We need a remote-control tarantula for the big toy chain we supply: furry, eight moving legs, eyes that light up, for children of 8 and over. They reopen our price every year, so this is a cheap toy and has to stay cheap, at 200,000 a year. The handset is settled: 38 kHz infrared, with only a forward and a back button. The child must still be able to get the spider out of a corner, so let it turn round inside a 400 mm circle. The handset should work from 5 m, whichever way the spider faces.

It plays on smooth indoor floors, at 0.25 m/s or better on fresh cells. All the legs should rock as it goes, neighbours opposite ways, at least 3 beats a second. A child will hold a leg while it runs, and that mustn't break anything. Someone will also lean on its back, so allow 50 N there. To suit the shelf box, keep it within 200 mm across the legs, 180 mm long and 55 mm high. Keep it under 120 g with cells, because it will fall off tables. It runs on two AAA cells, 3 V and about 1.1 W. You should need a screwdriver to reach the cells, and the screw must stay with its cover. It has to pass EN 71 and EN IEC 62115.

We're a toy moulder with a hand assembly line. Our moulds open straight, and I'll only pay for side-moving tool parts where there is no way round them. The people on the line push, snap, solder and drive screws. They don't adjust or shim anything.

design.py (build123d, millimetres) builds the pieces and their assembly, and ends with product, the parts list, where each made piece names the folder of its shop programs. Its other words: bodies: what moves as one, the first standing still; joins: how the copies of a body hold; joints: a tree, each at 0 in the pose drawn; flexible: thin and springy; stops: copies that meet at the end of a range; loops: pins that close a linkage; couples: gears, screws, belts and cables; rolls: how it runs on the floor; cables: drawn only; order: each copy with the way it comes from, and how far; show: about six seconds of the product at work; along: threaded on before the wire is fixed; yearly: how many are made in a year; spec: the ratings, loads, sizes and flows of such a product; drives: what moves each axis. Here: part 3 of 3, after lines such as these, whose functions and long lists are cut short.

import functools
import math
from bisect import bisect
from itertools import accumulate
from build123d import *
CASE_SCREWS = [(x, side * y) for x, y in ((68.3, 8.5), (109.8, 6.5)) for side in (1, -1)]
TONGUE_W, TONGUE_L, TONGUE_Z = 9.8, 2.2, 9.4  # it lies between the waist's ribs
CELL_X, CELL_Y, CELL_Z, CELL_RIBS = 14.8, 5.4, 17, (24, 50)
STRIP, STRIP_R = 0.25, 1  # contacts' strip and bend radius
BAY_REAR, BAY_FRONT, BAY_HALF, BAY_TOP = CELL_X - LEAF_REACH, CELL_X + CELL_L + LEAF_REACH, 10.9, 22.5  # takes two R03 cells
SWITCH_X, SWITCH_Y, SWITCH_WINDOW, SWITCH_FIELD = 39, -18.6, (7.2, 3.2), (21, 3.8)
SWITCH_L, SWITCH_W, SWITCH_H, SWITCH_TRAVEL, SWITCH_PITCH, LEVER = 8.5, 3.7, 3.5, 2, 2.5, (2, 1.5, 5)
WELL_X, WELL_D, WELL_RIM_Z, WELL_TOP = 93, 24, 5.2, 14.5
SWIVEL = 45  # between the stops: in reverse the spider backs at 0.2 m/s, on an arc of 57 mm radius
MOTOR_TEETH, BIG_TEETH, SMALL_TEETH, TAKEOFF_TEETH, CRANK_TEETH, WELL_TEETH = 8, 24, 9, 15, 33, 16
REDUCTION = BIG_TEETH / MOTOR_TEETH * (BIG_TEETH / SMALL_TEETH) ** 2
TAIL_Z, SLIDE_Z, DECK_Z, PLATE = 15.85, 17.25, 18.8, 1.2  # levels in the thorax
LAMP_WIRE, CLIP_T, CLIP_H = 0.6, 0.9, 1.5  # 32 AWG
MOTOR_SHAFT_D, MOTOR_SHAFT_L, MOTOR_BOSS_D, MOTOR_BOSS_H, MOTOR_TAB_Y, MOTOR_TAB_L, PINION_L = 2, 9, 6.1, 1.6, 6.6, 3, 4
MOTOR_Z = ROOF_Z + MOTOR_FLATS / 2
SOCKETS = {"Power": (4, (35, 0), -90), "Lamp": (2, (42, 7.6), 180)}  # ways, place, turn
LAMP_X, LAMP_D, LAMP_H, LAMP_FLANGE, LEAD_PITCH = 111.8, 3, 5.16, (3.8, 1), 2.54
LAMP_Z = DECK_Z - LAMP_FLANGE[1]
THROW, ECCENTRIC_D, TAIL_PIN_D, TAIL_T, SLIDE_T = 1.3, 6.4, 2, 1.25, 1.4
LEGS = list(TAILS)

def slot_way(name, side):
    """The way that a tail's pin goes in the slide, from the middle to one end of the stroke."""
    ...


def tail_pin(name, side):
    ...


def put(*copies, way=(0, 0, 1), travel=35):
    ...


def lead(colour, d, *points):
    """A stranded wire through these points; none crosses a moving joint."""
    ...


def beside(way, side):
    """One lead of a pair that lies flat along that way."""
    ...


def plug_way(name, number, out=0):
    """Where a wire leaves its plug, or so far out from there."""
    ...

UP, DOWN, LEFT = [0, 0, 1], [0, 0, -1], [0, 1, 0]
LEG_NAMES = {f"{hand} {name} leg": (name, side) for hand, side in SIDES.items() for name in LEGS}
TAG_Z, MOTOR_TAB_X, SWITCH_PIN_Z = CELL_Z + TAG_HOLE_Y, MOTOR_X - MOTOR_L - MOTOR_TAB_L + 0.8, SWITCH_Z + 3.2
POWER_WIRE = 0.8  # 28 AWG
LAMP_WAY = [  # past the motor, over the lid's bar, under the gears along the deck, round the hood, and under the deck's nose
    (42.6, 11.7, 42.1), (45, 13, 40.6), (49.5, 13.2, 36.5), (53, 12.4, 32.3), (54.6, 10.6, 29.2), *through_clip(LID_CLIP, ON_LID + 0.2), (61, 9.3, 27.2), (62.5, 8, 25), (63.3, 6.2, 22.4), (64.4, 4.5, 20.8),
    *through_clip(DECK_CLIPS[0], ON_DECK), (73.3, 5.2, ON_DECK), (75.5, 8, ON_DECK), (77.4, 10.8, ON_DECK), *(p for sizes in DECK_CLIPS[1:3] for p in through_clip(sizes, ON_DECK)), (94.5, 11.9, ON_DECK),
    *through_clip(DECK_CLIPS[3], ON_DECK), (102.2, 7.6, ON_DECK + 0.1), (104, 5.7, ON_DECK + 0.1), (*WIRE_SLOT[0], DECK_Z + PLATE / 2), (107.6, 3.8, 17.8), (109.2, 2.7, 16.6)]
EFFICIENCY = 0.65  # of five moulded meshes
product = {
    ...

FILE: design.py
    "couples": [
        {"follows": "main shaft", "drive": "wheel", "ratio": -1, "between": ["Well gear-1", "Drive wheel-1"]},
        {"follows": "third gear", "drive": "main shaft", "ratio": -1, "between": ["Third gear-1", "Main gear-1"]},
        {"follows": "second gear", "drive": "third gear", "ratio": -BIG_TEETH / SMALL_TEETH, "between": ["Second gear-1", "Third gear-1"]},
        {"follows": "crown gear", "drive": "second gear", "ratio": -BIG_TEETH / SMALL_TEETH, "between": ["Crown gear-1", "Second gear-1"]},
        {"follows": "rotor", "drive": "crown gear", "ratio": -BIG_TEETH / MOTOR_TEETH, "between": ["Motor pinion-1", "Crown gear-1"]},
        {"follows": "crank", "drive": "third gear", "ratio": -TAKEOFF_TEETH / CRANK_TEETH, "between": ["Crank gear-1", "Third gear-1"]}],
    "loops": [
        {"between": ["leg slide", "crank"], "type": "slot", "along": [1, 0, 0], "at": [WELL_X + THROW, 0, SLIDE_Z + SLIDE_T / 2], "axis": UP},
        *[{"between": ["leg slide", leg.lower()], "type": "slot", "along": list(slot_way(name, side).normalized()), "at": [tail_pin(name, side).X, tail_pin(name, side).Y, SLIDE_Z + SLIDE_T / 2], "axis": UP}
          for leg, (name, side) in LEG_NAMES.items()]],
    # The motor gives 0.7 mN m at its best, at 9,600 rpm, and 2.1 mN m stalled on the cells: 450 rpm at the wheel, 0.29 m/s, and 3.4 leg beats a second.
    # The tyre slips at 1.2 mN m. The same motor swings the carrier and rocks the legs.
    "drives": [{"joint": "wheel", "by": ["Motor-1", "Motor shaft-1"], "rated": round(0.0007 * REDUCTION * EFFICIENCY, 4), "peak": round(0.0021 * REDUCTION * EFFICIENCY, 4), "speed": round(9600 * 6 / REDUCTION), "brake": False}],
    "rolls": {"along": [1, 0, 0], "wheels": [["wheel", "Tyre-1"], ["roller", "Roller-1"], ["left idler", "Idler-1"], ["right idler", "Idler-2"]], "driven_by": "wheel"},
    # Cell rail: 3 V from two AAA cells, 0.35 A running and 1.3 A stalled, through the slide switch, the board's resettable fuse (holds 0.5 A, opens at 1 A) and a transistor that blocks reversed cells.
    # Logic rail: 3.3 V and 12 mA from a step-up converter, which runs down to 0.9 V; a start on half-used cells pulls the cell rail to 1.6 V.
    # Cells: plus to the switch's middle pin, and from its front pin to the power plug's way 4, so that forward is on; minus to way 3.
    # Motor: on the cell rail, bridge of two AO3401A and two AO3400A (4 A), ways 1 and 2. The decoder lets it stop before it reverses, so the switch carries 1.3 A only for the 40 ms of a start.
    # Eye lamp: 10 mA from the decoder through 120 ohms, lamp plug. The infrared receiver stands on the board, on the logic rail.
    # There is no brake, encoder or stop button: the decoder stops the bridge when the signal ends, and the switch cuts everything.
    # All leads lie in the lower half, and are dressed before the upper shell goes on.
    "cables": [
        lead("red", POWER_WIRE, (BAY_REAR + STRIP, -CELL_Y, TAG_Z), (18, -7, 27.6), (24, -13.6, 26.4), (30, -18.6, 24.6), (35.5, SWITCH_Y - 1.1, 23.4), (SWITCH_X, SWITCH_Y - 0.2, SWITCH_PIN_Z)),
        lead("red", POWER_WIRE, (SWITCH_X + SWITCH_PITCH, SWITCH_Y - 0.2, SWITCH_PIN_Z), (SWITCH_X + 1.8, SWITCH_Y - 0.4, 25.5), (36, -16.5, 30), (28.5, -11, 36.5), (26.2, -6.2, 39.6), (27.8, -3, 41.3), plug_way("Power", 4, 2), plug_way("Power", 4)),
        lead("black", POWER_WIRE, (BAY_REAR + STRIP, CELL_Y, TAG_Z), (17, 4.8, 29.4), (20.5, 2, 34), (24, -0.3, 39), (27.7, -0.6, 41.3), plug_way("Power", 3, 2), plug_way("Power", 3)),
        lead("blue", POWER_WIRE, (MOTOR_TAB_X, -MOTOR_TAB_Y, MOTOR_Z + 1), (23.6, -5.6, 35.5), (24.6, -2.4, 38.2), (27.7, 0.5, 40.7), plug_way("Power", 2, 2), plug_way("Power", 2)),
        lead("white", POWER_WIRE, (MOTOR_TAB_X, MOTOR_TAB_Y, MOTOR_Z + 1), (23.8, 6, 35.8), (25, 4, 39), (28, 2.2, 41.3), plug_way("Power", 1, 2), plug_way("Power", 1)),
        lead("black", LAMP_WIRE, plug_way("Lamp", 1), *beside(LAMP_WAY, -1), (LAMP_X - LEAD_PITCH / 2, 0.3, LAMP_Z - 2)),
        lead("red", LAMP_WIRE, plug_way("Lamp", 2), *beside(LAMP_WAY, 1), (111.6, 1.9, 16), (LAMP_X + LEAD_PITCH / 2, 0.3, LAMP_Z - 2))],
    "order": [
        {"put": ["Lower shell-1"]},
        put("Cell contact-1", "Cell contact-2", "Cell link-1", "Cover nut-1"),
        put("Switch body-1", "Switch lever-1"),
        put("Left palp-1", "Right palp-1"),
        *[put(f"Left {name} leg-1", f"Right {name} leg-1") for name in LEGS],
        put("Leg slide-1"),
        {"group": "deck", "steps": [{"put": ["Gearbox deck-1"]}, put("Crown pin-1", "Gear pin-1", "Gear pin-2"), put("Eye lamp-1", way=DOWN)]},
        put("@deck"), put("Deck screw-1", "Deck screw-2"),
        {"group": "main shaft", "steps": [{"put": ["Main gear-1"]}, put("Main shaft-1", way=DOWN)]},
        put("Crank gear-1"), put("Third gear-1"), put("@main shaft"), put("Second gear-1"),
        put("Gearbox lid-1"), put("Lid screw-1", "Lid screw-2", "Nose screw-1"),
        put("Carrier-1", way=DOWN), put("Well gear-1", way=DOWN),
        {"group": "wheel", "steps": [{"put": ["Drive wheel-1"]}, put("Tyre-1", way=LEFT)]},
        {"group": "axle", "steps": [{"put": ["Axle-1"]}, put("@wheel", way=LEFT), put("Roller-1", way=(0, -1, 0))]},
        put("@axle", way=DOWN), put("Wheel guard-1", way=DOWN), put("Crown gear-1"),
        {"group": "motor", "steps": [{"put": ["Motor-1", "Motor shaft-1"]}, put("Motor pinion-1", way=(1, 0, 0))]},
        put("@motor"), put("Motor clamp-1"), put("Clamp screw-1", "Clamp screw-2"),
        {"group": "board", "steps": [{"put": ["Receiver board-1"]}, put("Power socket-1", "Lamp socket-1", "Infrared receiver-1")]},
        put("@board"), put("Board screw-1"), put("Power plug-1", "Lamp plug-1"), put("Dome-1"),
        {"group": "back", "steps": [{"put": ["Upper shell-1"]}, put("Eye insert-1", way=DOWN, travel=45)]},
        put("@back", travel=50), put(*[f"Case screw-{k + 1}" for k in range(len(CASE_SCREWS))], way=DOWN),
        put("Cell-1", "Cell-2", way=DOWN),
        {"group": "idlers", "steps": [{"put": ["Idler pin-1"]}, put("Idler-1", way=LEFT), put("Idler-2", way=(0, -1, 0))]},
        {"group": "cover", "steps": [{"put": ["Battery cover-1"]}, put("@idlers"), put("Idler keeper-1"), put("Keeper screw-1", "Keeper screw-2")]},
        {"put": ["@cover"], "path": [[-TONGUE_L - 0.1, 0, 0], [0, 0, -30]]},
        put("Cover screw-1", way=DOWN)],
    "show": [
        {"move": {"switch": SWITCH_TRAVEL}, "seconds": 0.4}, {"light": True, "seconds": 0.3},
        {"move": {"wheel": 2376}, "seconds": 2.6, "steady": True},
        {"move": {"swivel": SWIVEL}, "seconds": 0.4}, {"move": {"wheel": 1584}, "seconds": 1.2, "steady": True},
        {"move": {"swivel": 0}, "seconds": 0.4}, {"move": {"wheel": 2376}, "seconds": 1, "steady": True}],
    "spec": {"size": [160, 170, 50], "grams": 110, "volts": 3, "watts": 1.1,
             "loads": [{"on": "Upper shell-1", "newtons": 50, "way": DOWN},  # a child leans on it
                       *({"on": f"{name} socket-1", "newtons": 15, "way": DOWN} for name in SOCKETS)]},  # a plug is pressed home
}
